**Hand-over note: height-adjustable dome floor lamp**

I visited a hotel furnisher that is refitting guest rooms in a 1970s style. They want a floor lamp with an opaque dome shade that lights the chair and table below it. They expect to take 1,500 a year.

**Light**
- At least 1,800 lm from the bulbs they stock: E27 LED, 10 W, 1,055 lm, 60 mm across, 108 mm long.
- No bulb may hang below the rim. Keep 25 mm of air between bulb and shade.
- Shade 380 to 500 mm across.

**Height**
- Rim never below 1.2 m, top never above 1.9 m.
- At least 90 mm of adjustment, by one guest without tools.
- Once set, it holds with 60 N pulling down on the head. Locking takes one turn or less and at most 0.6 N m.
- At most 5 mm of free play at the top when locked.
- It must survive being let go while unlocked, and adjusting must not scratch the bright metal.

**Standing**
- Stable on a 6° slope at any height (EN 60598). Guests will brush past it.
- Footprint within 300 mm, total mass within 7 kg.

**Look**
- Black with bright metal details. The foot sweeps up into a sculpted lower stem, under 15 mm at its slimmest.

**Electrical**
- 230 V, dry rooms, IP20, earthed, with a CEE 7/7 plug.
- Switched by a standing person without bending.
- The cord withstands a 60 N pull, and adjusting the height never pinches it.

**Cost**
- Factory cost about €95. Tooling for the whole lamp is capped at €20,000.

The maker is a small metal-lamp workshop. It cannot pay for large press dies or large moulds at this volume, and one person assembles each lamp at a bench.

# The design

## What the brief loads

Three cases set the sizes. The locked head must carry its own weight and 60 N. The lamp must stand at full height, where the head does most to tip it. The loose head may also be dropped through its whole travel. I aim for a head of about 2 kg, so the lock has to hold 20 + 60 = 80 N.

A friction fit that holds 80 N would also make the guest push with about that force at every adjustment. The head therefore slides with far less drag and gets a separate lock. A counterweight would spare the hand, but there is no room for one in a slim stem.

## A slim waist and a sliding pole

The slim stem and the adjustment compete for the same space. A 12 mm pole running down through the whole stem would give a long stroke, but it cannot pass inside a waist under 15 mm with bearings and a wall around it. So I split the stem. The lower part is a solid steel spindle, 288 mm long, with two swellings of about 37 mm and a 12 mm waist. Above it stands a straight tube, 172 mm long, and only this tube takes the pole.

The stroke is what remains in the tube. The joint and rubber buffer take 19 mm, the stop plug's head 6 mm and the lower bearing 45 mm, so 172 − 70 = 102 mm.

The pole is stock 12 × 1.5 mm steel tube, 1,100 mm long and chromed. It puts the top between 1,616 and 1,718 mm and the rim between 1,373 and 1,475 mm.

## Keeping a tall head from rocking

The pole runs in acetal liners in the collar and in an acetal sleeve on its lower end. Each bearing has 0.15 mm of play. At full height the bearings span 59 mm, and the top is 1,155 mm above them. Locked, only the sleeve's play remains: 0.15 / 59 × 1,155 = 3 mm. Loose, it is twice that. A longer sleeve would steady the head and cost stroke millimetre for millimetre.

## Locking without marking the chrome

A thumbscrew bearing directly on the pole is cheapest, but its tip would mark the chrome. Here an M6 × 1 stud pushes a loose brass ring against the pole, and the pole against the liners. At 0.6 N m the thrust is about 0.6 / (0.2 × 0.006) = 500 N. With friction of 0.15 on two sides that holds 150 N. Pole and ring have 0.3 mm of play to take up, or 0.3 turn; half a turn back frees the head.

The collar is 26 mm across, with its bore 2.5 mm off centre. That leaves 7.5 mm of wall for the stud's thread. A concentric collar would need 31 mm for the same thread.

## Letting go of the head

A free fall over 102 mm brings 20 N × 0.102 m = 2 J to the bottom. An O-ring on the stop plug drags in the stem tube, and the air below has to pass a 1 mm bleed hole. The plug then lands on a 3 mm rubber buffer. I estimate 8 to 15 N of drag from the greased ring, which needs testing. Upward, the sleeve stops against the lower liner.

## A foot that stands and sweeps

The foot is grey iron, 270 mm across and 86 mm high, and weighs 420 cm³ × 7.2 g/cm³ = 3.0 kg. Turning this shape from solid steel would start with almost 39 kg. A sand casting needs only a pattern and a core box.

At full height the centre of mass lies about 540 mm up. The felt's edge is 132 mm from the axis, so the lamp tips at almost 14°. The slope alone would allow a lighter foot; the weight is there for passing guests. A push of 6.1 × 9.81 × 132 / 1,475 = 5.4 N at the rim tips the lamp. At the waist, 1,243 mm lower, that push gives 5.4 × 1,243 / 170 = 39 MPa. In the pole, just above the liners, it gives 5.4 × 913 / 116 = 42 MPa. Standing loose, the lamp tips long before the steel yields.

But a passing shoulder can push harder than 5.4 N, so the foot is screwed to the floor through three countersunk holes in its rim. The 5 × 50 mm screws and their wall plugs come in the box. The pole then yields at about 5.4 × 235 / 42 = 30 N, so whether it stays straight when a guest bumps the shade must be tested. That push pulls a screw, 256 mm from the felt's far edge, with at most (30 − 5.4) × 1,475 / 256 = 142 N, which is little for it in wood or in a wall plug.

## Two bulbs under one dome

One bulb gives 1,055 lm, so two are needed. Pointed straight down, holder and bulb take 136 mm, and the plate that carries them is only 135 mm above the rim. Bent brass arms turn the bulbs outward, 25° below horizontal. They then end 16 mm above the rim and stay 31 mm from the shade.

The shade is 440 mm across, in 1.2 mm aluminium, and weighs about 1.0 kg. In 0.8 mm steel it would weigh 1.9 kg and push the lamp past 7 kg. A drawn or moulded dome needs the large tooling that the brief rules out. Spinning needs a mandrel and a shape without undercut, so the dome is widest at its rim.

## Cord and earth

A cord inside the stem would have to pass the 12 mm waist and store 102 mm of slack. I hang it outside. It leaves the head 26 mm from the pole's axis, clear of the sliding parts. A foot switch sits in the cord. The earth core ends on the plate in the head, and a toothed washer carries the earth on to the bare inside of the shade's crown.

## Making 1,500 a year

The spindle is turned from bar, which needs no tooling but cuts more than 2.5 kg of steel down to 0.8 kg. Its waist asks for light cuts. The stem tube is sawn, reamed and threaded; the pole is sawn, tapped and chromed. Collar, finial, seat, stud, ring, liners, sleeve and plug are turned from bar, so their inside corners and threads must be within a tool's reach.

The lever is glass-filled nylon moulded over the stud, a small mould with draft from the wing's middle plane. The plate in the head is laser-cut and the cup over its wiring is spun. Arms, riser and pole all use M10 × 1, so one size of bought nut serves nine places. Holders, bulbs, cord grip, terminal block, switch, plug, O-ring and standard fasteners are bought too.

## Order at the bench

1. Join spindle, base stud, buffer and stem tube. Stand them on the foot, tighten the nut from below and glue on the felt.
2. Load the collar with liners and ring and slide it onto the pole from below. Add sleeve, plug and O-ring.
3. Lower the pole into the stem, screw down the collar and fit the lever.
4. Fit the riser and the plate with its arms and holders, wire them and close the cup.
5. Fit seat, toothed washer, shade, finial and bulbs.

## Check against the brief

- **Light:** met, 2,110 lm from two bulbs.
- **Bulbs:** met, 16 mm above the rim and 31 mm from the shade.
- **Shade width:** met, 440 mm.
- **Rim and top height:** met, 1,373 mm at the lowest and 1,718 mm at the highest.
- **Adjustment:** met, 102 mm without tools.
- **Holding 60 N at 0.6 N m:** met by calculation, 150 N against 80 N. Friction is to be tested, and so is the thrust lost as the acetal liners creep.
- **Locking within one turn:** met, half a turn.
- **Free play when locked:** met at nominal sizes, 3 mm at full height. The limit of 5 mm allows the sleeve 5 × 59 / 1,155 = 0.255 mm of play, which its tolerances and the bore's must keep to.
- **Letting go; scratching:** to be tested.
- **6° slope:** met, almost 14° at full height.
- **Guests brushing past:** to be tested; the floor screws keep the lamp from tipping, but the pole yields at about 30 N at the rim. A shoulder can exceed that, so pole and stem tube need a stronger steel than S235; in E355 the pole would take 30 × 355 / 235 = 45 N, and the test must show whether that is enough. Without the screws, 5.4 N tips the lamp at full height.
- **Footprint:** met, 270 mm.
- **Mass:** met, 6.1 kg plus some 0.3 kg of cord, switch and plug. A foot cast a tenth too heavy adds 0.3 kg, still under 7 kg.
- **Look:** met in shape; the waist is 12 mm. Cord, switch and plug are still white and must be ordered in black.
- **Supply, IP20, earth and plug:** met by layout and bought parts; earth and insulation are tested on each lamp.
- **Switching without bending:** met by the foot switch.
- **Cord pull of 60 N:** to be tested; the bought grip is rated for it.
- **Cord never pinched:** met for the sliding parts, as it stays outside them. But the loose head turns all round and can bring the cord to the lever; if a trial shows that it catches there, the turn needs a stop.
- **Cost and tooling:** not costed. Stock tube, spinning, one lamp thread and the small mould serve them. Pieces and tools need quotes, to set against €95 and €20,000.

Some weak spots remain. The stroke is short because of the waist. A hard thumb at 1.5 N m will dent the brass ring under the stud's tip, on its outside and away from the pole; the ring needs a flat there and a key that keeps it from turning, which aren't in the model yet. The walls beside the M16 and M10 threads are only 1 mm. The spindle wastes bar. Each lamp needs three holes in the room's floor, and the furnisher has yet to be asked whether the hotel allows them.

design.py (build123d, millimetres) builds the pieces and their assembly, and ends with product, the parts list, where each made piece names the folder of its shop programs. Its other words: bodies: what moves as one, the first standing still; joins: how the copies of a body hold; joints: a tree, each at 0 in the pose drawn; after: joints that move first; holds_by: the pair that keeps a setting, or hand, or load; stops: copies that meet at the end of a range; cables: drawn only; order: each copy with the way it comes from, and how far; show: about six seconds of the product at work; comes_out: pulls right out; yearly: how many are made in a year; spec: the ratings, loads, sizes and flows of such a product; turn: leaves its place by turning.

FILE: design.py
"""Dome floor lamp: a pole with a two-bulb head slides in a turned stem and is locked by a lever."""
from math import cos, radians, sin, tan

from build123d import *


# Foot
FOOT_D, FOOT_H, RIM_H, RIM_R = 270, 86, 5, 2
NECK_D, NECK_L = 18, 18
FLARE_R, FLARE_ANGLE = 52, 82
FOOT_DRAFT = 3
LAND_D, RECESS_D, RECESS_H = 232, 32, 23  # the rim that stands on the felt, and the nut's seat
HOLLOW, HOLLOW_R = [(RECESS_D / 2, 20), (40, 12), (112, 1.5)], 6  # (r, z) of the hollow underside
FELT_T, FELT_D, FELT_BORE = 2, 264, 234
FLOOR_HOLE, FLOOR_SINK = 5.5, 10.4  # for three countersunk 5 mm screws into the floor, which come in the box
STUD_D, STUD_L, STUD_IN, STUD_HOLE = 10, 95, 16, 10.5  # M10 base stud
WASHER_T, WAVE_T = 2, 0.5

# Spindle and stem tube
SPINDLE_L, SWELL_D, WAIST_D = 288, 37.5, 12
COVE_L, COVE_R, RIDGE_R = 18, 22, 1
FLANK_D, FLANK_L = 16, 62
SPIGOT_D, SPIGOT_L, RELIEF_W, RELIEF_DEPTH = 16, 16, 2, 0.7  # M16 x 1
STUD_PITCH, STUD_TAP, STUD_DRILL, CENTRE_D = 1.5, 20, 26, 11
TUBE_D, TUBE_L = NECK_D, 172
TUBE_BORE, TUBE_MOUTH, TUBE_TAP, TUBE_THREAD = 15, 15.6, 19, 8  # the reamed bore, its lead-in and both threads
BUFFER_D, BUFFER_T = 12, 3  # rubber pad on the spigot
FINE = 1  # pitch of all lamp threads

# Collar and clamp
COLLAR_D, COLLAR_H, COLLAR_OFFSET = 26, 25, 2.5
BEAD_D, BEAD_H, BEAD_R = 17, 2, 1.5
SPANNER_D, SPANNER_X, SPANNER_DEPTH = 2.5, 11.5, 3  # hole for a pin spanner in the collar's top
COLLAR_THREAD, COLLAR_BORE, LIP_D = 9, 16, 13  # M18 x 1, the liners' room and the lip over them
SKIRT_D, SKIRT_H = 18.3, 2  # covers the end of the tube's thread and of its coat
PLAY = 0.15  # of the pole in both its bearings
LINER_L, LINER_PRESS, RING_D, RING_L, RING_FLOAT, LEAD_IN = 3.5, 0.02, 15.2, 7, 0.25, 0.4
ROOM_H = COLLAR_THREAD + 2 * LINER_L + RING_L + RING_FLOAT
SCREW_D, SCREW_PITCH, SCREW_H = 6, 1, COLLAR_THREAD + LINER_L + RING_L / 2
SCREW_L, SCREW_IN, TANG_T, TANG_L = 18, 7.5, 3, 4.5  # the grooved and flatted end lies in the lever
HUB_D, HUB_L, HUB_CONE, HUB_R = 11, 11, 2.5, 1
WING_T, WING_R, WING_DRAFT = 4.4, 1.5, 8
WING = [(-4, 3), (4, 1), (22.5, 12.5), (19.5, 19.5), (-4, 9.5)]  # (out from the stud's axis, along it)
CLAMP_HEADING, LEVER_LEAN = -20, 35
RELEASE, SCREW_TURNS = 180, 8.5  # degrees that free the pole, and turns that take the lever out
EDGE = 0.5

# Pole
POLE_D, POLE_L = 12, 1100
POLE_WALL, POLE_TAP = 1.5, 18  # M10 x 1 in both ends
LINER_D, LINER_BORE = COLLAR_BORE + LINER_PRESS, POLE_D + PLAY
SLEEVE_D, SLEEVE_L, SLEEVE_FLOOR = TUBE_BORE - PLAY, 45, 2
STOP_D, STOP_H, STOP_THREAD, STOP_BORE, BLEED_D, BLEED_L = 14.6, 6, 14, 5, 1, 2
ORING_BORE, ORING_CORD, GROOVE_D, GROOVE_W = 11.5, 2, 11.6, 2.6  # squeezed 15 %
LOWERED = 85

# Shade and finial
SHADE_D, SHADE_H, DOME_R = 440, 215, 220
SHADE_T, CROWN_D = 1.2, 36  # wall, and the flat under the finial
FINIAL_H, FINIAL_D, FINIAL_RIDGE = 26.5, 26.5, 10
FINIAL_FOOT_D, FINIAL_FOOT_H, FINIAL_NECK_D, FINIAL_NECK = 13.5, 1.5, 7, 20
FINIAL_COVES, FINIAL_RIDGE_R, FINIAL_NECK_R = (14, 17), 1.2, 1.6
KNOB_D, KNOB_H, KNOB_R = 10, 4.5, 2.5
FINIAL_TAP, FINIAL_DRILL, FINIAL_IN = 11.5, 13.5, 10

# Cluster inside the shade
LAMP_D, LAMP_HOLE, LAMP_WALL = 10, 10.5, 1.5  # M10 x 1 lamp tube
NUT_AF, NUT_H, TOOTHED_D, TOOTHED_T, EARTH_WASHER_T = 16, 5, 18, 1, 0.5  # toothed washers as squeezed; free, they are twice as high
POLE_IN_SHADE, RISER_L = 135, 110
COVER_D, COVER_T = 102, 2
CUP_D, CUP_H, CUP_T, CUP_R = 100, 37, 1, 8
SPACER_D, SPACER_L = 13, CUP_H - CUP_T - NUT_H - TOOTHED_T
SEAT_D, SEAT_T, SEAT_HUB_D, SEAT_H, SEAT_RECESS_D, SOFT_WASHER_T = 34, 3, 18, 10, 18.5, 1
NIPPLE_Y, NIPPLE_UP, NIPPLE_R, NIPPLE_ANGLE = 28, 12, 20, 65
NIPPLE_LEGS, NIPPLE_THREADS = (32, 25), (20, 13)
BUSH_D, BUSH_IN, BUSH_LIP, BUSH_BORE = 13, 3.5, 1.5, 5.5
HOLDER_D, HOLDER_L, HOLDER_IN, HOLDER_WIRING, HOLDER_CONTACT = 39, 56, 10, 24, 28
LOCK_D, LOCK_L, LOCK_Z = 3, 4, 4  # keeps the holder from turning with its bulb
E27_D, E27_PITCH, E27_L = 26.4, 3.63, 22  # IEC 60061 E27 cap
BULB_D, BULB_L, BULB_TIP = 60, 108, 5
CORD_D, LEAD_D, CORD_X = 5.6, 2, 26
GRIP_D, GRIP_L, GRIP_NECK, GRIP_BORE = 16, 16, 9, 6.4
GRIP_SCREW_D, GRIP_SCREW_L, CORD_SQUEEZE = 6, 8, 1.2
BLOCK_AT, BLOCK_SIZE, BLOCK_WAY, BLOCK_HOLE = (-23, 25), (16, 20, 12), 5, 3.4
EARTH_AT, EARTH_HOLE, TAG_T, TAG_L = (24, -26), 4.5, 0.8, 15

# Foot switch and plug on the floor
SWITCH_AT, SWITCH_D, SWITCH_H, SWITCH_R, SWITCH_ENTRY = (280, -450), 68, 22, 8, 8
BUTTON_D, BUTTON_H, BUTTON_IN, BUTTON_STROKE = 24, 16, 8, 5
PLUG_AT, PLUG_D, CORD_HEADING = (440, -620), 37, -48

# Heights above the floor
SPINDLE_Z = FELT_T + FOOT_H
TUBE_Z = SPINDLE_Z + SPINDLE_L
LINER_Z = TUBE_Z + TUBE_L
COLLAR_Z = LINER_Z - COLLAR_THREAD
BUFFER_Z = TUBE_Z + SPIGOT_L
STOP_Z = BUFFER_Z + BUFFER_T + LOWERED
SLEEVE_Z = STOP_Z + STOP_H
POLE_Z = SLEEVE_Z + SLEEVE_FLOOR
RAISED = LINER_Z - SLEEVE_L - SLEEVE_Z
COVER_Z = POLE_Z + POLE_L + NUT_H
DECK_Z = COVER_Z + COVER_T
SHADE_Z = COVER_Z - POLE_IN_SHADE
SEAT_Z = SHADE_Z + SHADE_H - SHADE_T - SEAT_H
FINIAL_Z = SHADE_Z + SHADE_H + SOFT_WASHER_T
RISER_Z = FINIAL_Z + FINIAL_IN - RISER_L

UP = (Align.CENTER, Align.CENTER, Align.MIN)
DOWN = (Align.CENTER, Align.CENTER, Align.MAX)


def corners(shape, *points):
    """The vertices of a profile that lie nearest the given points."""
    return [shape.vertices().sort_by_distance((*point, 0))[0] for point in points]


def drill_point(d, angle=118):
    """Height of the cone that a drill leaves."""
    return d / 2 / tan(radians(angle / 2))


def blind_thread(d, pitch, tapped, drilled):
    """Half section of a tapped hole that goes up from z = 0."""
    core = d - pitch
    return [(0, 0), (d / 2, 0), (d / 2, tapped), (core / 2, tapped), (core / 2, drilled), (0, drilled + drill_point(core))]


FLOOR_HOLES = [Rot(0, 0, turn) * Pos((FELT_D + FELT_BORE) / 4, 0, RIM_H) for turn in (60, 180, 300)]


def make_foot():
    """Neck, flare, shallow cone and rim of a tulip."""
    neck, rim = NECK_D / 2, FOOT_D / 2
    flare_top = (neck, FOOT_H - NECK_L)
    flare_end = (neck + FLARE_R * (1 - cos(radians(FLARE_ANGLE))), flare_top[1] - FLARE_R * sin(radians(FLARE_ANGLE)))
    edge = (rim - RIM_H * tan(radians(FOOT_DRAFT)), RIM_H)
    with BuildPart() as foot:
        with BuildSketch(Plane.XZ) as profile:
            with BuildLine():
                Polyline(flare_top, (neck, FOOT_H), (0, FOOT_H), (0, RECESS_H), (RECESS_D / 2, RECESS_H), *HOLLOW, (LAND_D / 2, 0), (rim, 0), edge, flare_end)
                RadiusArc(flare_end, flare_top, FLARE_R)
            make_face()
            fillet(corners(profile, edge), RIM_R)
            fillet(corners(profile, *HOLLOW[1:]), HOLLOW_R)
        revolve()
        with Locations(Pos(0, 0, RECESS_H) * Rot(180, 0, 0)):
            CounterSinkHole(STUD_HOLE / 2, STUD_HOLE / 2 + EDGE, counter_sink_angle=60)
        with Locations(*FLOOR_HOLES):
            CounterSinkHole(FLOOR_HOLE / 2, FLOOR_SINK / 2, counter_sink_angle=90)
    return foot.part


def make_spindle():
    end, swell, middle = NECK_D / 2, SWELL_D / 2, SPINDLE_L / 2
    ridge, relief = (swell, COVE_L), SPIGOT_D / 2 - RELIEF_DEPTH
    with BuildPart() as spindle:
        with BuildSketch(Plane.XZ) as profile:
            with BuildLine():
                waist = ThreePointArc((FLANK_D / 2, middle + FLANK_L), (WAIST_D / 2, middle), (FLANK_D / 2, middle - FLANK_L))
                flank = TangentArc(waist @ 1, ridge, tangent=waist % 1)
                cove = RadiusArc((end, 0), ridge, COVE_R)
                mirror([flank, cove], Plane.XZ.offset(-middle))
                Polyline((end, 0), (0, 0), (0, SPINDLE_L), (end, SPINDLE_L))
            make_face()
            fillet(corners(profile, ridge, (ridge[0], SPINDLE_L - COVE_L)), RIDGE_R)
            Polygon(*blind_thread(STUD_D, STUD_PITCH, STUD_TAP, STUD_DRILL), align=None, mode=Mode.SUBTRACT)
        revolve()
        Cone(CENTRE_D / 2, 0, CENTRE_D / 2 / tan(radians(30)), align=UP, mode=Mode.SUBTRACT)
        with Locations((0, 0, SPINDLE_L)):
            Cylinder(relief, RELIEF_W, align=UP)
        with Locations((0, 0, SPINDLE_L + RELIEF_W)):
            Cylinder(SPIGOT_D / 2, SPIGOT_L - RELIEF_W, align=UP)
        chamfer(spindle.edges().sort_by(Axis.Z)[-1], RELIEF_DEPTH)
    return spindle.part


def make_stem_tube():
    with BuildPart() as tube:
        Cylinder(TUBE_D / 2, TUBE_L, align=UP)
        chamfer(tube.edges().sort_by(Axis.Z)[-1], EDGE)
        with Locations((0, 0, TUBE_L)):
            CounterSinkHole(TUBE_BORE / 2, TUBE_MOUTH / 2, counter_sink_angle=60)
        Cylinder(SPIGOT_D / 2, TUBE_TAP, align=UP, mode=Mode.SUBTRACT)
    return tube.part


def make_collar():
    """The bore lies off centre, so that the thick side takes the clamp's thread."""
    with BuildPart() as collar:
        with Locations((COLLAR_OFFSET, 0)):
            Cylinder(COLLAR_D / 2, COLLAR_H, align=UP)
        chamfer(collar.edges().filter_by(GeomType.CIRCLE), EDGE)
        with Locations((0, 0, COLLAR_H)):
            Cylinder(BEAD_D / 2, BEAD_H, align=UP)
        fillet(collar.edges().sort_by(Axis.Z)[-1], BEAD_R)
        Hole(LIP_D / 2)
        Cylinder(COLLAR_BORE / 2, ROOM_H, align=UP, mode=Mode.SUBTRACT)
        Cylinder(TUBE_D / 2, COLLAR_THREAD, align=UP, mode=Mode.SUBTRACT)
        Cylinder(SKIRT_D / 2, SKIRT_H, align=UP, mode=Mode.SUBTRACT)
        with Locations((SPANNER_X, 0, COLLAR_H)):
            Hole(SPANNER_D / 2, SPANNER_DEPTH)
        with BuildSketch(Plane.YZ):
            with Locations((0, SCREW_H)):
                Circle(SCREW_D / 2)
        extrude(amount=COLLAR_D, mode=Mode.SUBTRACT)
    return collar.part


def bush(outside, length):
    """A ring round the pole, with lead-ins at its upper end."""
    with BuildPart() as part:
        add(ring(outside, LINER_BORE, length))
        chamfer(part.faces().sort_by(Axis.Z)[-1].edges(), LEAD_IN)
    return part.part


def make_liner():
    """Guides the pole; one is pressed into the collar below the clamp ring and one above it"""
    return bush(LINER_D, LINER_L)


def make_clamp_ring():
    """Floats in the collar; the stud pushes it onto the pole, and the pole into the liners"""
    return bush(RING_D, RING_L)


def make_clamp_stud():
    """Its tip is at z = 0; the groove holds it in the lever, and the two flats take the torque."""
    with BuildPart() as stud:
        Cylinder(SCREW_D / 2, SCREW_L, align=UP)
        chamfer(stud.edges().filter_by(GeomType.CIRCLE), RELIEF_DEPTH)
        with BuildSketch(Plane.XY.offset(SCREW_L - TANG_L - RELIEF_W)):
            Circle(SCREW_D / 2)
            Circle(SCREW_D / 2 - RELIEF_DEPTH, mode=Mode.SUBTRACT)
        extrude(amount=RELIEF_W, mode=Mode.SUBTRACT)
        with Locations(*[(0, side * (TANG_T + SCREW_D) / 2, SCREW_L) for side in (1, -1)]):
            Box(SCREW_D, SCREW_D, TANG_L, align=DOWN, mode=Mode.SUBTRACT)
    return stud.part


def lever_body():
    """Hub and swept wing, drafted from the wing's middle plane."""
    with BuildPart() as body:
        with BuildSketch(Plane.XZ) as hub:
            Polygon((0, 0), (SCREW_D / 2, 0), (HUB_D / 2, 0.2), (HUB_D / 2, HUB_L - HUB_CONE), (0, HUB_L), align=None)
            fillet(corners(hub, (HUB_D / 2, 0), (HUB_D / 2, HUB_L - HUB_CONE)), HUB_R)
        revolve()
        with BuildSketch(Plane.XZ) as wing:
            Polygon(*WING, align=None)
            fillet(wing.vertices(), WING_R)
        extrude(amount=WING_T / 2, both=True, taper=WING_DRAFT)
    return body.part


def make_lever():
    with BuildPart() as lever:
        add(lever_body())
        with Locations((0, 0, SCREW_IN - SCREW_L)):
            add(make_clamp_stud(), mode=Mode.SUBTRACT)
    return lever.part


def make_pole():
    with BuildPart() as pole:
        Cylinder(POLE_D / 2, POLE_L, align=UP)
        Hole(POLE_D / 2 - POLE_WALL)
        with Locations(Pos(0, 0, POLE_L), Rot(180, 0, 0)):
            Hole(LAMP_D / 2, POLE_TAP)
    return pole.part


def make_stop_sleeve():
    """Lower bearing of the pole, and its stop upward; the stop plug clamps its floor to the pole's end"""
    with BuildPart() as sleeve:
        Cylinder(SLEEVE_D / 2, SLEEVE_L, align=UP)
        with Locations((0, 0, SLEEVE_L)):
            CounterBoreHole(LAMP_HOLE / 2, POLE_D / 2, SLEEVE_L - SLEEVE_FLOOR)
        chamfer(sleeve.faces().sort_by(Axis.Z)[-1].inner_wires()[0].edges(), LEAD_IN)
    return sleeve.part


def make_stop_plug():
    """Carries the sleeve; its O-ring drags in the stem, and the air that must pass the bleed hole lets a loose head sink gently"""
    top = STOP_H + STOP_THREAD
    with BuildPart() as plug:
        with BuildSketch(Plane.XZ) as profile:
            Polygon((BLEED_D / 2, 0), (STOP_D / 2, 0), (STOP_D / 2, STOP_H), (LAMP_D / 2, STOP_H), (LAMP_D / 2, top), (STOP_BORE / 2, top),
                    (STOP_BORE / 2, BLEED_L + drill_point(STOP_BORE)), (BLEED_D / 2, BLEED_L + drill_point(BLEED_D)), align=None)
            chamfer(corners(profile, (LAMP_D / 2, top)), RELIEF_DEPTH)
            with Locations((GROOVE_D / 2, STOP_H / 2)):
                Rectangle(STOP_D, GROOVE_W, align=(Align.MIN, Align.CENTER), mode=Mode.SUBTRACT)
            with Locations((LAMP_D / 2 - RELIEF_DEPTH, STOP_H)):
                Rectangle(STOP_D, RELIEF_W, align=Align.MIN, mode=Mode.SUBTRACT)
        revolve()
    return plug.part


def ring(outside, bore, height):
    """A washer or a plain tube."""
    with BuildPart() as part:
        Cylinder(outside / 2, height, align=UP)
        Hole(bore / 2)
    return part.part


def make_felt():
    """Under the rim of the foot"""
    with BuildPart() as felt:
        add(ring(FELT_D, FELT_BORE, FELT_T))
        with Locations(*FLOOR_HOLES):
            Hole(FLOOR_HOLE / 2)
    return felt.part


COVER_HOLES = [*((at, LAMP_HOLE) for at in ((0, 0), (0, NIPPLE_Y), (0, -NIPPLE_Y), (CORD_X, 0))), (BLOCK_AT, BLOCK_HOLE), (EARTH_AT, EARTH_HOLE)]


def make_cluster_cover():
    """Carries nipples, cord grip, terminal block and earth screw"""
    with BuildPart() as cover:
        Cylinder(COVER_D / 2, COVER_T, align=UP)
        for at, d in COVER_HOLES:
            with Locations(at):
                Hole(d / 2)
    return cover.part


def make_cluster_cup():
    """Shuts the wiring in"""
    with BuildPart() as cup:
        Cylinder(CUP_D / 2, CUP_H, align=UP)
        fillet(cup.edges().sort_by(Axis.Z)[-1], CUP_R)
        offset(amount=-CUP_T, openings=cup.faces().sort_by(Axis.Z)[0])
        Hole(LAMP_HOLE / 2)
    return cup.part


def nipple_path():
    with BuildLine(Plane.XZ) as path:
        leg = Line((0, NIPPLE_UP), (0, NIPPLE_UP - NIPPLE_LEGS[0]))
        bend = JernArc((0, NIPPLE_UP - NIPPLE_LEGS[0]), (0, -1), NIPPLE_R, NIPPLE_ANGLE)
        PolarLine(bend @ 1, NIPPLE_LEGS[1], NIPPLE_ANGLE - 90)
    return Wire(path.edges())


def make_nipple():
    """Bent lamp tube, M10 x 1 at both ends; z = 0 is the cover's underside"""
    with BuildPart() as nipple:
        with BuildSketch(Plane.XY.offset(NIPPLE_UP)):
            Circle(LAMP_D / 2)
            Circle(LAMP_D / 2 - LAMP_WALL, mode=Mode.SUBTRACT)
        sweep(path=nipple_path())
    return nipple.part


def make_shade_seat():
    """Threaded M10 x 1 on the riser; a toothed washer in its recess bites the bare crown, and keeps the shade earthed and from turning"""
    with BuildPart() as seat:
        Cylinder(SEAT_HUB_D / 2, SEAT_H, align=UP)
        with Locations((0, 0, SEAT_H)):
            Cylinder(SEAT_D / 2, SEAT_T, align=DOWN)
        chamfer(seat.edges().filter_by(GeomType.CIRCLE).sort_by(Axis.Z)[0], EDGE)
        with Locations((0, 0, SEAT_H)):
            CounterBoreHole(LAMP_D / 2, SEAT_RECESS_D / 2, TOOTHED_T)
    return seat.part


def make_shade():
    crown, rim = (CROWN_D / 2, SHADE_H), (SHADE_D / 2, 0)
    crown_in, rim_in = (CROWN_D / 2, SHADE_H - SHADE_T), (SHADE_D / 2 - SHADE_T, 0)
    with BuildPart() as shade:
        with BuildSketch(Plane.XZ):
            with BuildLine():
                RadiusArc(crown, rim, DOME_R)
                Line(rim, rim_in)
                RadiusArc(crown_in, rim_in, DOME_R - SHADE_T)
                Polyline(crown_in, (LAMP_HOLE / 2, crown_in[1]), (LAMP_HOLE / 2, SHADE_H), crown)
            make_face()
        revolve()
    return shade.part


def make_finial():
    foot, ridge = (FINIAL_FOOT_D / 2, FINIAL_FOOT_H), (FINIAL_D / 2 + 1, FINIAL_RIDGE)
    neck, knob = (FINIAL_NECK_D / 2, FINIAL_NECK), [(KNOB_D / 2, FINIAL_H - KNOB_H), (KNOB_D / 2, FINIAL_H)]
    with BuildPart() as finial:
        with BuildSketch(Plane.XZ) as profile:
            with BuildLine():
                Polyline(neck, *knob, (0, FINIAL_H), (0, 0), (foot[0], 0), foot)
                RadiusArc(foot, ridge, FINIAL_COVES[0])
                RadiusArc(ridge, neck, FINIAL_COVES[1])
            make_face()
            fillet(corners(profile, ridge), FINIAL_RIDGE_R)
            fillet(corners(profile, neck), FINIAL_NECK_R)
            fillet(corners(profile, *knob), KNOB_R)
            Polygon(*blind_thread(LAMP_D, FINE, FINIAL_TAP, FINIAL_DRILL), align=None, mode=Mode.SUBTRACT)
        revolve()
    return finial.part


# Bought parts
def nut(d, across_flats, height):
    with BuildPart() as part:
        with BuildSketch():
            RegularPolygon(across_flats / 2, 6, major_radius=False)
            Circle(d / 2, mode=Mode.SUBTRACT)
        extrude(amount=height)
    return part.part


def pan_screw(d, length, head_d, head_h):
    with BuildPart() as screw:
        Cylinder(head_d / 2, head_h, align=UP)
        fillet(screw.edges().sort_by(Axis.Z)[-1], head_h / 2)
        Cylinder(d / 2, length, align=DOWN)
    return screw.part


def make_block_nut():
    with BuildPart() as locking:
        add(nut(3, 5.5, 2.4))
        add(ring(5.2, 3, 4))
    return locking.part


def set_screw(d, length):
    with BuildPart() as screw:
        Cylinder(d / 2, length, align=DOWN)
        chamfer(screw.edges().sort_by(Axis.Z)[0], 0.35)
    return screw.part


def make_base_stud():
    with BuildPart() as stud:
        Cylinder(STUD_D / 2, STUD_L, align=DOWN)
        chamfer(stud.edges().sort_by(Axis.Z)[0], 0.6)
    return stud.part


def make_buffer():
    with BuildPart() as buffer:
        Cone(BUFFER_D / 2 - 1, BUFFER_D / 2, BUFFER_T, align=DOWN)
    return buffer.part


def make_cord_grip():
    """M10 x 1 neck; its nylon screw squeezes the cord's sheath against the bore."""
    with BuildPart() as grip:
        Cylinder(GRIP_D / 2, GRIP_L, align=DOWN)
        chamfer(grip.edges().sort_by(Axis.Z)[0], 2)
        Cylinder(LAMP_D / 2, GRIP_NECK, align=UP)
        Hole(GRIP_BORE / 2)
        with Locations(Pos(GRIP_D / 2, 0, -GRIP_L / 2) * Rot(0, 90, 0)):
            Hole(GRIP_SCREW_D / 2, GRIP_D / 2)
    return grip.part

def make_wire_bush():
    with BuildPart() as bush:
        Cylinder(BUSH_D / 2, BUSH_IN + BUSH_LIP, align=UP)
        Cylinder(LAMP_D / 2, BUSH_IN, align=UP, mode=Mode.SUBTRACT)
        Hole(BUSH_BORE / 2)
    return bush.part

def make_holder():
    """M10 x 1 entry with a lock screw, wiring room and E27 socket; cap, body and contacts are one solid"""
    r, boss, socket = HOLDER_D / 2, LAMP_D / 2 + LOCK_L, HOLDER_CONTACT + E27_L
    with BuildPart() as holder:
        with BuildSketch(Plane.XZ) as profile:
            Polygon((LAMP_D / 2, 0), (boss, 0), (boss, 2 * LOCK_Z), (r, 17), (r, HOLDER_L), (r - 2.5, HOLDER_L), (r - 2.5, socket), (E27_D / 2, socket),
                    (E27_D / 2, HOLDER_CONTACT), (0, HOLDER_CONTACT), (0, HOLDER_WIRING), (r - 4, HOLDER_WIRING), (r - 4, 18),
                    (3, HOLDER_IN + 2), (3, HOLDER_IN), (LAMP_D / 2, HOLDER_IN), align=None)
            fillet(corners(profile, (r, 17)), 10)
        revolve()
        with Locations(Pos(boss, 0, LOCK_Z) * Rot(0, 90, 0)):
            Hole(LOCK_D / 2, boss)
    return holder.part


def make_bulb():
    r = BULB_D / 2
    with BuildPart() as bulb:
        with BuildSketch(Plane.XZ):
            with BuildLine():
                globe = CenterArc((0, BULB_L - r), r, -25, 115)
                Polyline(globe @ 1, (0, 0), (BULB_TIP, 0), (E27_D / 2, BULB_TIP), (E27_D / 2, BULB_TIP + E27_L), globe @ 0)
            make_face()
        revolve()
    return bulb.part


def make_switch():
    """Foot switch in the cord; its terminals and cord clamps are left off"""
    with BuildPart() as switch:
        Cylinder(SWITCH_D / 2, SWITCH_H, align=UP)
        fillet(switch.edges().sort_by(Axis.Z)[-1], SWITCH_R)
        with Locations((0, 0, SWITCH_H)):
            Hole(BUTTON_D / 2 + 0.2, BUTTON_IN + BUTTON_STROKE)
        with Locations(*[Pos(side * SWITCH_D / 2, 0, SWITCH_ENTRY) * Rot(0, side * 90, 0) for side in (1, -1)]):
            Hole(CORD_D / 2, 2 * SWITCH_ENTRY)
    return switch.part


def make_switch_button():
    with BuildPart() as button:
        Cylinder(BUTTON_D / 2, BUTTON_H, align=UP)
        fillet(button.edges().sort_by(Axis.Z)[-1], 2)
    return button.part


def make_terminal_block():
    with BuildPart() as block:
        Box(*BLOCK_SIZE, align=UP)
        Hole(BLOCK_HOLE / 2)
        with Locations(Plane.YZ.offset(BLOCK_SIZE[0] / 2), Plane.YZ.offset(-BLOCK_SIZE[0] / 2)):
            with Locations((BLOCK_WAY, BLOCK_SIZE[2] / 2), (-BLOCK_WAY, BLOCK_SIZE[2] / 2)):
                Cylinder(2.2, 8, mode=Mode.SUBTRACT)
    return block.part


def make_earth_tag():
    with BuildPart() as tag:
        Cylinder(4, TAG_T, align=UP)
        Box(TAG_L, 3.5, TAG_T, align=(Align.MIN, Align.CENTER, Align.MIN))
        with Locations((TAG_L, 0)):
            Box(6, 3.5, 3.5, align=(Align.MAX, Align.CENTER, Align.MIN))
        Hole(2.15)
    return tag.part


def make_plug():
    """CEE 7/7: pins of 4.8 mm, 19 mm apart; the cord enters at z = 0; the earth clips are left off"""
    with BuildPart() as plug:
        with BuildSketch(Plane.XZ):
            Polygon((0, 0), (4.5, 0), (6, 18), (13, 26), (PLUG_D / 2, 44), (PLUG_D / 2, 62), (0, 62), align=None)
        revolve()
        with Locations((0, 9.5, 62), (0, -9.5, 62)):
            Cylinder(2.4, 19, align=UP)
    return plug.part


# Places
stand = Rot(0, 0, CLAMP_HEADING) * Pos(PLAY / 2, 0)  # locked, the pole lies against the far side of both its bearings
ring_at = stand * Pos(-PLAY, 0, LINER_Z + LINER_L)  # pushed against the pole
stud_at = stand * Pos(RING_D / 2 - PLAY, 0, COLLAR_Z + SCREW_H) * Rot(0, 90, 0) * Rot(0, 0, 180 - LEVER_LEAN)
nipples = [Rot(0, 0, turn) * Pos(NIPPLE_Y, 0, COVER_Z) for turn in (90, -90)]
nipple_end = Pos(nipple_path() @ 1) * Rot(0, 180 - NIPPLE_ANGLE, 0)
holders = [at * nipple_end * Pos(0, 0, -HOLDER_IN) for at in nipples]
locks = [at * Pos(LAMP_D / 2 + LOCK_L, 0, LOCK_Z) * Rot(0, 90, 0) for at in holders]
grip_screw_at = Pos(CORD_X - GRIP_BORE / 2 + CORD_D - CORD_SQUEEZE + GRIP_SCREW_L, 0, COVER_Z - GRIP_L / 2) * Rot(0, 90, 0)
switch_at = Pos(*SWITCH_AT) * Rot(0, 0, CORD_HEADING)
plug_at = Pos(*PLUG_AT, PLUG_D / 2) * Rot(0, 0, CORD_HEADING) * Rot(0, 90, 0)
flip = Rot(180, 0, 0)

if __name__ == "__main__":
    lamp_nut, toothed, nipple = nut(LAMP_D, NUT_AF, NUT_H), ring(TOOTHED_D, LAMP_HOLE, TOOTHED_T), make_nipple()
    holder, bulb, recess_z, clamped = make_holder(), make_bulb(), FELT_T + RECESS_H, (*nipples, Pos(0, 0, COVER_Z))
    assembly = Compound(children=[
        stand * Pos(0, 0, FELT_T) * make_foot(),  # Foot-1
        stand * make_felt(),  # Felt pad-1
        stand * Pos(0, 0, SPINDLE_Z + STUD_IN) * make_base_stud(),  # Base stud-1
        stand * Pos(0, 0, recess_z - WASHER_T) * ring(20, STUD_HOLE, WASHER_T),  # Base washer-1
        stand * Pos(0, 0, recess_z - WASHER_T - WAVE_T) * ring(20, STUD_HOLE, WAVE_T),  # Lock washer-1
        stand * Pos(0, 0, recess_z - WASHER_T - WAVE_T) * flip * nut(STUD_D, 16, 8.4),  # Base nut-1
        stand * Pos(0, 0, SPINDLE_Z) * make_spindle(),  # Spindle-1
        stand * Pos(0, 0, BUFFER_Z) * flip * make_buffer(),  # Buffer-1
        stand * Pos(0, 0, TUBE_Z) * make_stem_tube(),  # Stem tube-1
        stand * Pos(0, 0, COLLAR_Z) * make_collar(),  # Collar-1
        *[stand * Pos(0, 0, z) * make_liner() for z in (LINER_Z, COLLAR_Z + ROOM_H - LINER_L)],  # Liner
        ring_at * make_clamp_ring(),  # Clamp ring-1
        stud_at * make_clamp_stud(),  # Clamp stud-1
        stud_at * Pos(0, 0, SCREW_L - SCREW_IN) * make_lever(),  # Clamp lever-1
        Pos(0, 0, POLE_Z) * make_pole(),  # Pole-1
        Pos(0, 0, SLEEVE_Z) * make_stop_sleeve(),  # Stop sleeve-1
        Pos(0, 0, STOP_Z) * make_stop_plug(),  # Stop plug-1
        Pos(0, 0, STOP_Z + STOP_H / 2) * Torus((ORING_BORE + ORING_CORD) / 2, ORING_CORD / 2),  # Friction ring-1
        Pos(0, 0, RISER_Z) * ring(LAMP_D, LAMP_D - 2 * LAMP_WALL, RISER_L),  # Riser-1
        Pos(0, 0, COVER_Z) * make_cluster_cover(),  # Cluster cover-1
        Pos(0, 0, DECK_Z) * make_cluster_cup(),  # Cluster cup-1
        *[at * nipple for at in nipples],  # Nipple
        *[at * Pos(0, 0, COVER_T) * toothed for at in clamped],  # Toothed washer
        *[at * Pos(0, 0, z) * lamp_nut for at in clamped for z in (-NUT_H, COVER_T + TOOTHED_T)],  # Lamp nut
        Pos(0, 0, DECK_Z + TOOTHED_T + NUT_H) * ring(SPACER_D, LAMP_HOLE, SPACER_L),  # Spacer-1
        *[Pos(0, 0, z) * lamp_nut for z in (DECK_Z + CUP_H, SEAT_Z - NUT_H)],  # Lamp nut
        *[at * Pos(0, 0, NIPPLE_UP - BUSH_IN) * make_wire_bush() for at in nipples],  # Wire bush
        *[at * holder for at in holders],  # Lamp holder
        *[at * set_screw(LOCK_D, LOCK_L) for at in locks],  # Lock screw
        *[at * Pos(0, 0, HOLDER_CONTACT) * bulb for at in holders],  # Bulb
        Pos(CORD_X, 0, COVER_Z) * make_cord_grip(),  # Cord grip-1
        grip_screw_at * set_screw(GRIP_SCREW_D, GRIP_SCREW_L),  # Grip screw-1
        Pos(CORD_X, 0, DECK_Z) * Rot(0, 0, 90) * lamp_nut,  # Lamp nut
        Pos(*BLOCK_AT, DECK_Z) * make_terminal_block(),  # Terminal block-1
        Pos(*BLOCK_AT, DECK_Z + BLOCK_SIZE[2]) * pan_screw(3, 20, 5.6, 2.4),  # Block screw-1
        Pos(*BLOCK_AT, COVER_Z) * flip * make_block_nut(),  # Block nut-1
        Pos(*EARTH_AT, COVER_Z) * flip * pan_screw(4, 10, 8, 3.1),  # Earth screw-1
        Pos(*EARTH_AT, DECK_Z) * ring(8, 4.3, EARTH_WASHER_T),  # Earth washer-1
        Pos(*EARTH_AT, DECK_Z + EARTH_WASHER_T) * Rot(0, 0, 45) * make_earth_tag(),  # Earth tag-1
        Pos(*EARTH_AT, DECK_Z + EARTH_WASHER_T + TAG_T) * nut(4, 7, 3.2),  # Earth nut-1
        Pos(0, 0, SEAT_Z) * make_shade_seat(),  # Shade seat-1
        Pos(0, 0, SEAT_Z + SEAT_H - TOOTHED_T) * toothed,  # Toothed washer
        Pos(0, 0, SHADE_Z) * make_shade(),  # Shade-1
        Pos(0, 0, SHADE_Z + SHADE_H) * ring(FINIAL_FOOT_D, LAMP_D + 0.2, SOFT_WASHER_T),  # Finial washer-1
        Pos(0, 0, FINIAL_Z) * make_finial(),  # Finial-1
        switch_at * make_switch(),  # Switch-1
        switch_at * Pos(0, 0, SWITCH_H - BUTTON_IN) * make_switch_button(),  # Switch button-1
        plug_at * make_plug(),  # Plug-1
    ])


def thread(male, d, pitch, start, end):
    """A thread between two points, or two heights on the piece's axis."""
    start, end = ([0, 0, p] if isinstance(p, (int, float)) else list(p) for p in (start, end))
    return {"male": male, "d": d, "pitch": pitch, "from": start, "to": end}


def made(folder, material, finish, *threads, **more):
    return {"folder": folder, "material": material, "finish": finish, "threads": list(threads), **more}


def bought(name, material, finish, grams, *threads):
    return {"bought": name, "material": material, "finish": finish, "grams": grams, "threads": list(threads)}


def through(at, body="head"):
    """A point of a cable at a place, running along that place's z."""
    return [body, list(at.position), list(at.z_axis.direction)]


def wire(colour, *points):
    return {"d": LEAD_D, "finish": f"{colour} plastic", "through": list(points)}


def deck(x, y, z, way):
    """A point of a wire inside the cluster."""
    return ["head", [x, y, DECK_Z + z], way]


def terminal(side, way, heading, layer=0, depth=4):
    """A wire's point so deep in the terminal block: way -1 is live, way 1 neutral."""
    return deck(BLOCK_AT[0] + side * (BLOCK_SIZE[0] / 2 - depth), BLOCK_AT[1] + way * BLOCK_WAY, BLOCK_SIZE[2] / 2 + layer * LEAD_D, [heading, 0, 0])


def to_holder(n, way):
    """A lead's run down a nipple to its terminal in the holder."""
    beside = Pos(0, way * (LEAD_D / 2 + 0.1) * (1 - 2 * n))
    down = [nipples[n] * beside * Pos(0, 0, z) * flip for z in (NIPPLE_UP + 2, NIPPLE_UP - NIPPLE_LEGS[0])]
    out = [holders[n] * beside * Pos(0, 0, z) for z in (HOLDER_IN - NIPPLE_LEGS[1], HOLDER_IN + 2)]
    return [through(at) for at in (*down, *out, holders[n] * Pos(0, way * 6 * (1 - 2 * n), HOLDER_WIRING))]


def put(*copies, way=(0, 0, 1), travel=30):
    return {"put": list(copies), "from": list(way), "travel": travel}


STEEL, BRASS, LAMP_TUBE, BLACK = "free-cutting steel 11SMnPb30", "brass C360", "brass C260", "black paint"
BELOW, OUTWARD = (0, 0, -1), stud_at.z_axis.direction
CORD_END = 10  # the sheath ends this far above the cover
FOOT_SWITCH = "foot switch 250 V 2 A for 3-core cord, in the live core, with cord clamps"
tag_end = (Pos(*EARTH_AT) * Rot(0, 0, 45) * Pos(TAG_L, 0)).position
entries = [through(switch_at * Pos(side * (SWITCH_D / 2 - SWITCH_ENTRY), 0, SWITCH_ENTRY) * Rot(0, 90, 0), "stand") for side in (-1, 1)]
cluster = ["Cluster cover-1", "Nipple-1", "Nipple-2", "Lamp holder-1", "Lamp holder-2", "Lock screw-1", "Lock screw-2", "Wire bush-1", "Wire bush-2",
           "Bulb-1", "Bulb-2", "Cord grip-1", "Grip screw-1", "Terminal block-1", "Block screw-1", "Block nut-1",
           "Earth screw-1", "Earth washer-1", "Earth tag-1", "Earth nut-1", "Spacer-1", "Cluster cup-1",
           *[f"Toothed washer-{n}" for n in range(1, 5)], *[f"Lamp nut-{n}" for n in range(1, 10)]]

product = {
    "name": "Height-adjustable dome floor lamp",
    "yearly": 1500,
    "pieces": {
        "Foot": made("foot", "cast iron", BLACK),
        "Felt pad": made("felt_pad", "felt", "black felt"),
        "Spindle": made("spindle", STEEL, BLACK, thread(False, STUD_D, STUD_PITCH, 0, STUD_TAP), thread(True, SPIGOT_D, FINE, SPINDLE_L, SPINDLE_L + SPIGOT_L)),
        "Stem tube": made("stem_tube", "mild steel S235", BLACK, thread(False, SPIGOT_D, FINE, 0, TUBE_TAP), thread(True, TUBE_D, FINE, TUBE_L - TUBE_THREAD, TUBE_L)),
        "Collar": made("collar", BRASS, "chrome", thread(False, TUBE_D, FINE, SKIRT_H, COLLAR_THREAD),
                       thread(False, SCREW_D, SCREW_PITCH, (COLLAR_BORE / 2, 0, SCREW_H), (COLLAR_D / 2 + COLLAR_OFFSET, 0, SCREW_H))),
        "Liner": made("liner", "acetal (POM)", "white plastic"),
        "Clamp ring": made("clamp_ring", BRASS, "brass"),
        "Clamp stud": made("clamp_stud", STEEL, "blackened steel", thread(True, SCREW_D, SCREW_PITCH, 0, SCREW_L - SCREW_IN)),
        "Clamp lever": made("clamp_lever", "PA6-GF30", "black plastic"),
        "Pole": made("pole", "mild steel S235", "chrome", thread(False, LAMP_D, FINE, 0, POLE_TAP), thread(False, LAMP_D, FINE, POLE_L - POLE_TAP, POLE_L)),
        "Stop sleeve": made("stop_sleeve", "acetal (POM)", "white plastic"),
        "Stop plug": made("stop_plug", BRASS, "brass", thread(True, LAMP_D, FINE, STOP_H + RELIEF_W, STOP_H + STOP_THREAD)),
        "Cluster cover": made("cluster_cover", "steel DC01", "zinc steel"),
        "Cluster cup": made("cluster_cup", "steel DC01", "zinc steel"),
        "Nipple": made("nipple", LAMP_TUBE, "brass", thread(True, LAMP_D, FINE, NIPPLE_UP, NIPPLE_UP - NIPPLE_THREADS[0]),
                       thread(True, LAMP_D, FINE, nipple_end.position, (nipple_end * Pos(0, 0, -NIPPLE_THREADS[1])).position)),
        "Shade seat": made("shade_seat", STEEL, "zinc steel", thread(False, LAMP_D, FINE, 0, SEAT_H - TOOTHED_T)),
        "Shade": made("shade", "aluminium 3003-H14", BLACK, inside="white paint"),
        "Finial": made("finial", BRASS, "chrome", thread(False, LAMP_D, FINE, 0, FINIAL_TAP)),
        "Base stud": {"bought": f"ROD M10x{STUD_L}"},
        "Base washer": {"bought": "ISO7089 M10"},
        "Lock washer": {"bought": "DIN137 M10"},
        "Base nut": {"bought": "ISO4032 M10"},
        "Lamp nut": {"bought": "ISO4035 M10x1"},
        "Friction ring": {"bought": f"ORING {ORING_BORE}x{ORING_CORD}", "material": "rubber NBR"},
        "Buffer": {"bought": f"FOOT {BUFFER_D}x{BUFFER_T}"},
        "Block screw": {"bought": "ISO7045 M3x20"},
        "Block nut": {"bought": "ISO10511 M3"},
        "Lock screw": {"bought": f"ISO4026 M{LOCK_D}x{LOCK_L}"},
        "Earth screw": {"bought": "ISO7045 M4x10"},
        "Earth nut": {"bought": "ISO4032 M4"},
        "Riser": bought(f"all-thread lamp tube M10 x 1, {RISER_L} long", "mild steel S235", "zinc steel", 28, thread(True, LAMP_D, FINE, 0, RISER_L)),
        "Spacer": bought(f"nylon spacer sleeve for M10, {SPACER_D} x {SPACER_L}", "PA6", "white plastic", 1.6),
        "Cord grip": bought("nylon cord grip M10 x 1, anchorage to EN 60598-1 for 60 N", "PA6", "white plastic", 3, thread(True, LAMP_D, FINE, 0, GRIP_NECK),
                            thread(False, GRIP_SCREW_D, 1, (GRIP_D / 2, 0, -GRIP_L / 2), (GRIP_BORE / 2, 0, -GRIP_L / 2))),
        "Grip screw": bought(f"nylon set screw M{GRIP_SCREW_D} x {GRIP_SCREW_L} of the cord grip", "PA6", "white plastic", 0.2, thread(True, GRIP_SCREW_D, 1, 0, -GRIP_SCREW_L)),
        "Toothed washer": bought("toothed lock washer DIN 6797 10.5", "spring steel", "zinc steel", 1),
        "Earth washer": bought("toothed lock washer DIN 6797 4.3", "spring steel", "zinc steel", 0.2),
        "Earth tag": bought("crimp ring terminal M4, 0.75 mm2", "copper", "tin", 0.6),
        "Finial washer": bought("soft aluminium washer DIN 7603 A 10 x 13.5", "aluminium 1050-H14", "aluminium", 0.2),
        "Wire bush": bought("screw-on nylon grommet M10 x 1", "PA6", "white plastic", 0.4, thread(False, LAMP_D, FINE, 0, BUSH_IN)),
        "Terminal block": bought("screw terminal block, 2 ways, 2.5 mm2, 250 V 6 A", "PA6 V0", "white plastic", 6),
        "Switch": bought(FOOT_SWITCH, "PC V0", "white plastic", 40),
        "Switch button": bought(FOOT_SWITCH, "PC V0", "white plastic", 4),
        "Lamp holder": bought("lamp holder E27 250 V 4 A, M10 x 1 brass entry", "PBT-GF30 V0", "black plastic", 30,
                              thread(False, LOCK_D, 0.5, (LAMP_D / 2 + LOCK_L, 0, LOCK_Z), (LAMP_D / 2, 0, LOCK_Z)),
                              thread(False, LAMP_D, FINE, 0, HOLDER_IN), thread(False, E27_D, E27_PITCH, HOLDER_CONTACT + E27_L, HOLDER_CONTACT)),
        "Bulb": bought("LED bulb A60 E27 230 V 10 W 1055 lm, fused inside", "PC", "white plastic", 35, thread(True, E27_D, E27_PITCH, BULB_TIP + E27_L, BULB_TIP)),
        "Plug": bought("earthed mains plug CEE 7/7 250 V, moulded on its 3 x 0.75 mm2 cord", "PVC", "white plastic", 45),
    },
    "bodies": {
        "stand": ["Foot-1"],
        "lever": ["Clamp lever-1", "Clamp stud-1"],
        "head": ["Pole-1", "Stop sleeve-1", "Stop plug-1", "Friction ring-1", "Riser-1", *cluster, "Shade seat-1", "Shade-1", "Finial washer-1", "Finial-1"],
        "button": ["Switch button-1"],
    },
    "joins": [["Felt pad-1", "Foot-1", "glue"], ["Buffer-1", "Spindle-1", "glue"], ["Clamp lever-1", "Clamp stud-1", "overmould"],
              ["Liner-1", "Collar-1", "press"], ["Liner-2", "Collar-1", "press"]],
    "joints": [
        {"name": "clamp", "type": "screw", "on": "stand", "moves": "lever", "at": list(stud_at.position), "axis": list(OUTWARD),
         "pitch": SCREW_PITCH, "range": [0, 360 * SCREW_TURNS], "comes_out": True},
        {"name": "height", "type": "turn-slide", "on": "stand", "moves": "head", "at": [0, 0, LINER_Z], "axis": [0, 0, 1],
         "range": {"slide": [-LOWERED, RAISED], "turn": [-180, 180]},  # the loose head turns all round
         "after": {"clamp": RELEASE}, "holds_by": ["Clamp ring-1", "Pole-1"]},
        {"name": "switch", "type": "slide", "on": "stand", "moves": "button", "at": [*SWITCH_AT, SWITCH_H], "axis": list(BELOW), "range": [0, BUTTON_STROKE]},
    ],
    "stops": [{"joint": "height.slide", "at": -LOWERED, "between": ["Stop plug-1", "Buffer-1"]},
              {"joint": "height.slide", "at": RAISED, "between": ["Stop sleeve-1", "Liner-1"]}],

    "cables": [  # the cord to the switch and on to the plug, then its three cores and two leads to each holder
        # the cord hangs and lies loose; its lower points only stay with the stand
        {"d": CORD_D, "finish": "white plastic", "through": [
            deck(CORD_X, 0, CORD_END, BELOW), deck(CORD_X, 0, -40, BELOW), ["head", [41, 0, 1060], BELOW],
            ["stand", [22, 22, 560], BELOW], ["stand", [32, 0, 425], [0, -0.3, -1]], ["stand", [0, -35, 328], [-1, -0.5, -1]],
            ["stand", [-90, -95, 210], [0, -0.4, -1]], ["stand", [-57, -135, 83], [0.25, -0.35, -1]], ["stand", [-34, -162, 33], [0.6, -0.5, -0.8]],
            ["stand", [45, -212, CORD_D / 2], [1, -0.6, 0]], ["stand", [129, -256, CORD_D / 2], [1, -0.8, 0]],
            ["stand", [193, -344, CORD_D / 2], [1, -1.2, 0]], entries[0]]},
        {"d": CORD_D, "finish": "white plastic", "through": [entries[1], through(plug_at, "stand")]},  # 1.5 m long, drawn short
        wire("brown", deck(CORD_X, -1.2, CORD_END, [0, 0, 1]), deck(0, -14, 29, [-1, 0, 0]), deck(-38, 12, 15, [-0.1, 0.6, -1]), terminal(-1, -1, 1)),
        wire("blue", deck(CORD_X, 1.2, CORD_END, [0, 0, 1]), deck(0, 16, 30, [-1, 0.6, 0]), deck(-37, 28, 14, BELOW), terminal(-1, 1, 1)),
        # the earth core has the most slack, so it is the last to go taut
        wire("green-yellow", deck(CORD_X + 1.5, 0, CORD_END, [0, 0, 1]), deck(24, 20, 26, [0, 1, 0]), deck(35, 23, 14, [0.5, -0.7, -0.5]),
             deck(43, -2, 6, [0, -1, 0]), deck(tag_end.X, tag_end.Y, EARTH_WASHER_T + 2, [-1, -1, 0])),
        *[wire(colour, *[terminal(1, way, 1, n - 0.5, depth) for depth in (4, 0)],
               deck(-9.5 - n * LEAD_D, BLOCK_AT[1] + way * BLOCK_WAY, 17, [0, 0, 1]), *over, *to_holder(n, -way))
          for colour, way in (("brown", -1), ("blue", 1))
          for n, over in enumerate(([], [deck(-11 - 1.2 * way, 8, 23 + way, [0, -1, 0]), deck(-9 - 1.2 * way, -14, 23, [0.4, -1, 0])]))],
    ],
    "order": [
        {"put": ["Foot-1"]},
        {"group": "stem", "steps": [{"put": ["Spindle-1"]}, put("Base stud-1", way=BELOW), put("Buffer-1"), put("Stem tube-1")]},
        put("@stem", travel=90), put("Base washer-1", way=BELOW), put("Lock washer-1", way=BELOW), put("Base nut-1", way=BELOW),
        put("Felt pad-1", way=BELOW),
        {"group": "slider", "steps": [
            {"put": ["Pole-1"]},
            {"group": "lock", "steps": [{"put": ["Collar-1"]}, *[put(copy, way=BELOW) for copy in ("Liner-2", "Clamp ring-1", "Liner-1")]]},
            put("@lock", way=BELOW, travel=90), put("Stop sleeve-1", way=BELOW, travel=50),
            {"group": "brake", "steps": [{"put": ["Stop plug-1"]}, put("Friction ring-1", way=BELOW, travel=10)]}, put("@brake", way=BELOW)]},
        put("@slider", travel=80),
        {"group": "handle", "steps": [{"put": ["Clamp stud-1"]}, put("Clamp lever-1", way=OUTWARD)]},  # moulded on, not slid on
        put("@handle", way=OUTWARD), put("Riser-1"), put("Lamp nut-5", travel=100),
        {"group": "cluster", "steps": [
            {"put": ["Cluster cover-1"]},
            {"group": "arm 1", "steps": [{"put": ["Nipple-1"]}, put("Lamp nut-1")]}, put("@arm 1", way=BELOW),
            {"group": "arm 2", "steps": [{"put": ["Nipple-2"]}, put("Lamp nut-3")]}, put("@arm 2", way=BELOW),
            put("Toothed washer-1", "Toothed washer-2"), put("Lamp nut-2", "Lamp nut-4"), put("Wire bush-1", "Wire bush-2"),
            put("Cord grip-1", way=BELOW), put("Lamp nut-9"),
            put("Terminal block-1"), put("Block screw-1"), put("Block nut-1", way=BELOW),
            put("Earth screw-1", way=BELOW), put("Earth washer-1"), put("Earth tag-1"), put("Earth nut-1"),
            *[put(f"Lamp holder-{n}", way=at.z_axis.direction) for n, at in enumerate(holders, 1)],
            *[put(f"Lock screw-{n}", way=at.z_axis.direction, travel=8) for n, at in enumerate(locks, 1)]]},
        put("@cluster", travel=200), put("Toothed washer-3", travel=100), put("Lamp nut-6", travel=100), put("Spacer-1", travel=100),
        put("Switch-1", "Switch button-1"), put("Plug-1"),
        put("Grip screw-1", way=(1, 0, 0), travel=10),
        put("Cluster cup-1", travel=100), put("Lamp nut-7", travel=60), put("Lamp nut-8"), put("Shade seat-1"), put("Toothed washer-4"),
        put("Shade-1", travel=230), put("Finial washer-1"), put("Finial-1"),
        *[{"put": [f"Bulb-{n}"], "path": [list(at.z_axis.direction * (HOLDER_L - HOLDER_CONTACT + 1)), [0, 0, -150]]} for n, at in enumerate(holders, 1)],
    ],
    "show": [
        {"move": {"switch": BUTTON_STROKE}, "seconds": 0.4}, {"light": True, "seconds": 0.4}, {"move": {"switch": 0}, "seconds": 0.3},
        {"move": {"clamp": RELEASE}, "seconds": 0.9}, {"move": {"height.slide": -LOWERED}, "seconds": 1.5},
        {"move": {"height.slide": 0}, "seconds": 1.5}, {"move": {"clamp": 0}, "seconds": 1},
    ],
    "spec": {"volts": 230, "watts": 20, "ip": 20, "size": [None, None, FINIAL_Z + FINIAL_H],
             "loads": [{"on": "Pole-1", "newtons": 60, "way": list(BELOW)}, {"on": "Cord grip-1", "newtons": 60, "way": list(BELOW)},
                       {"joint": "clamp", "newton_metres": 1.5}]},  # a thumb's full force; 0.6 N m is enough to lock it
}
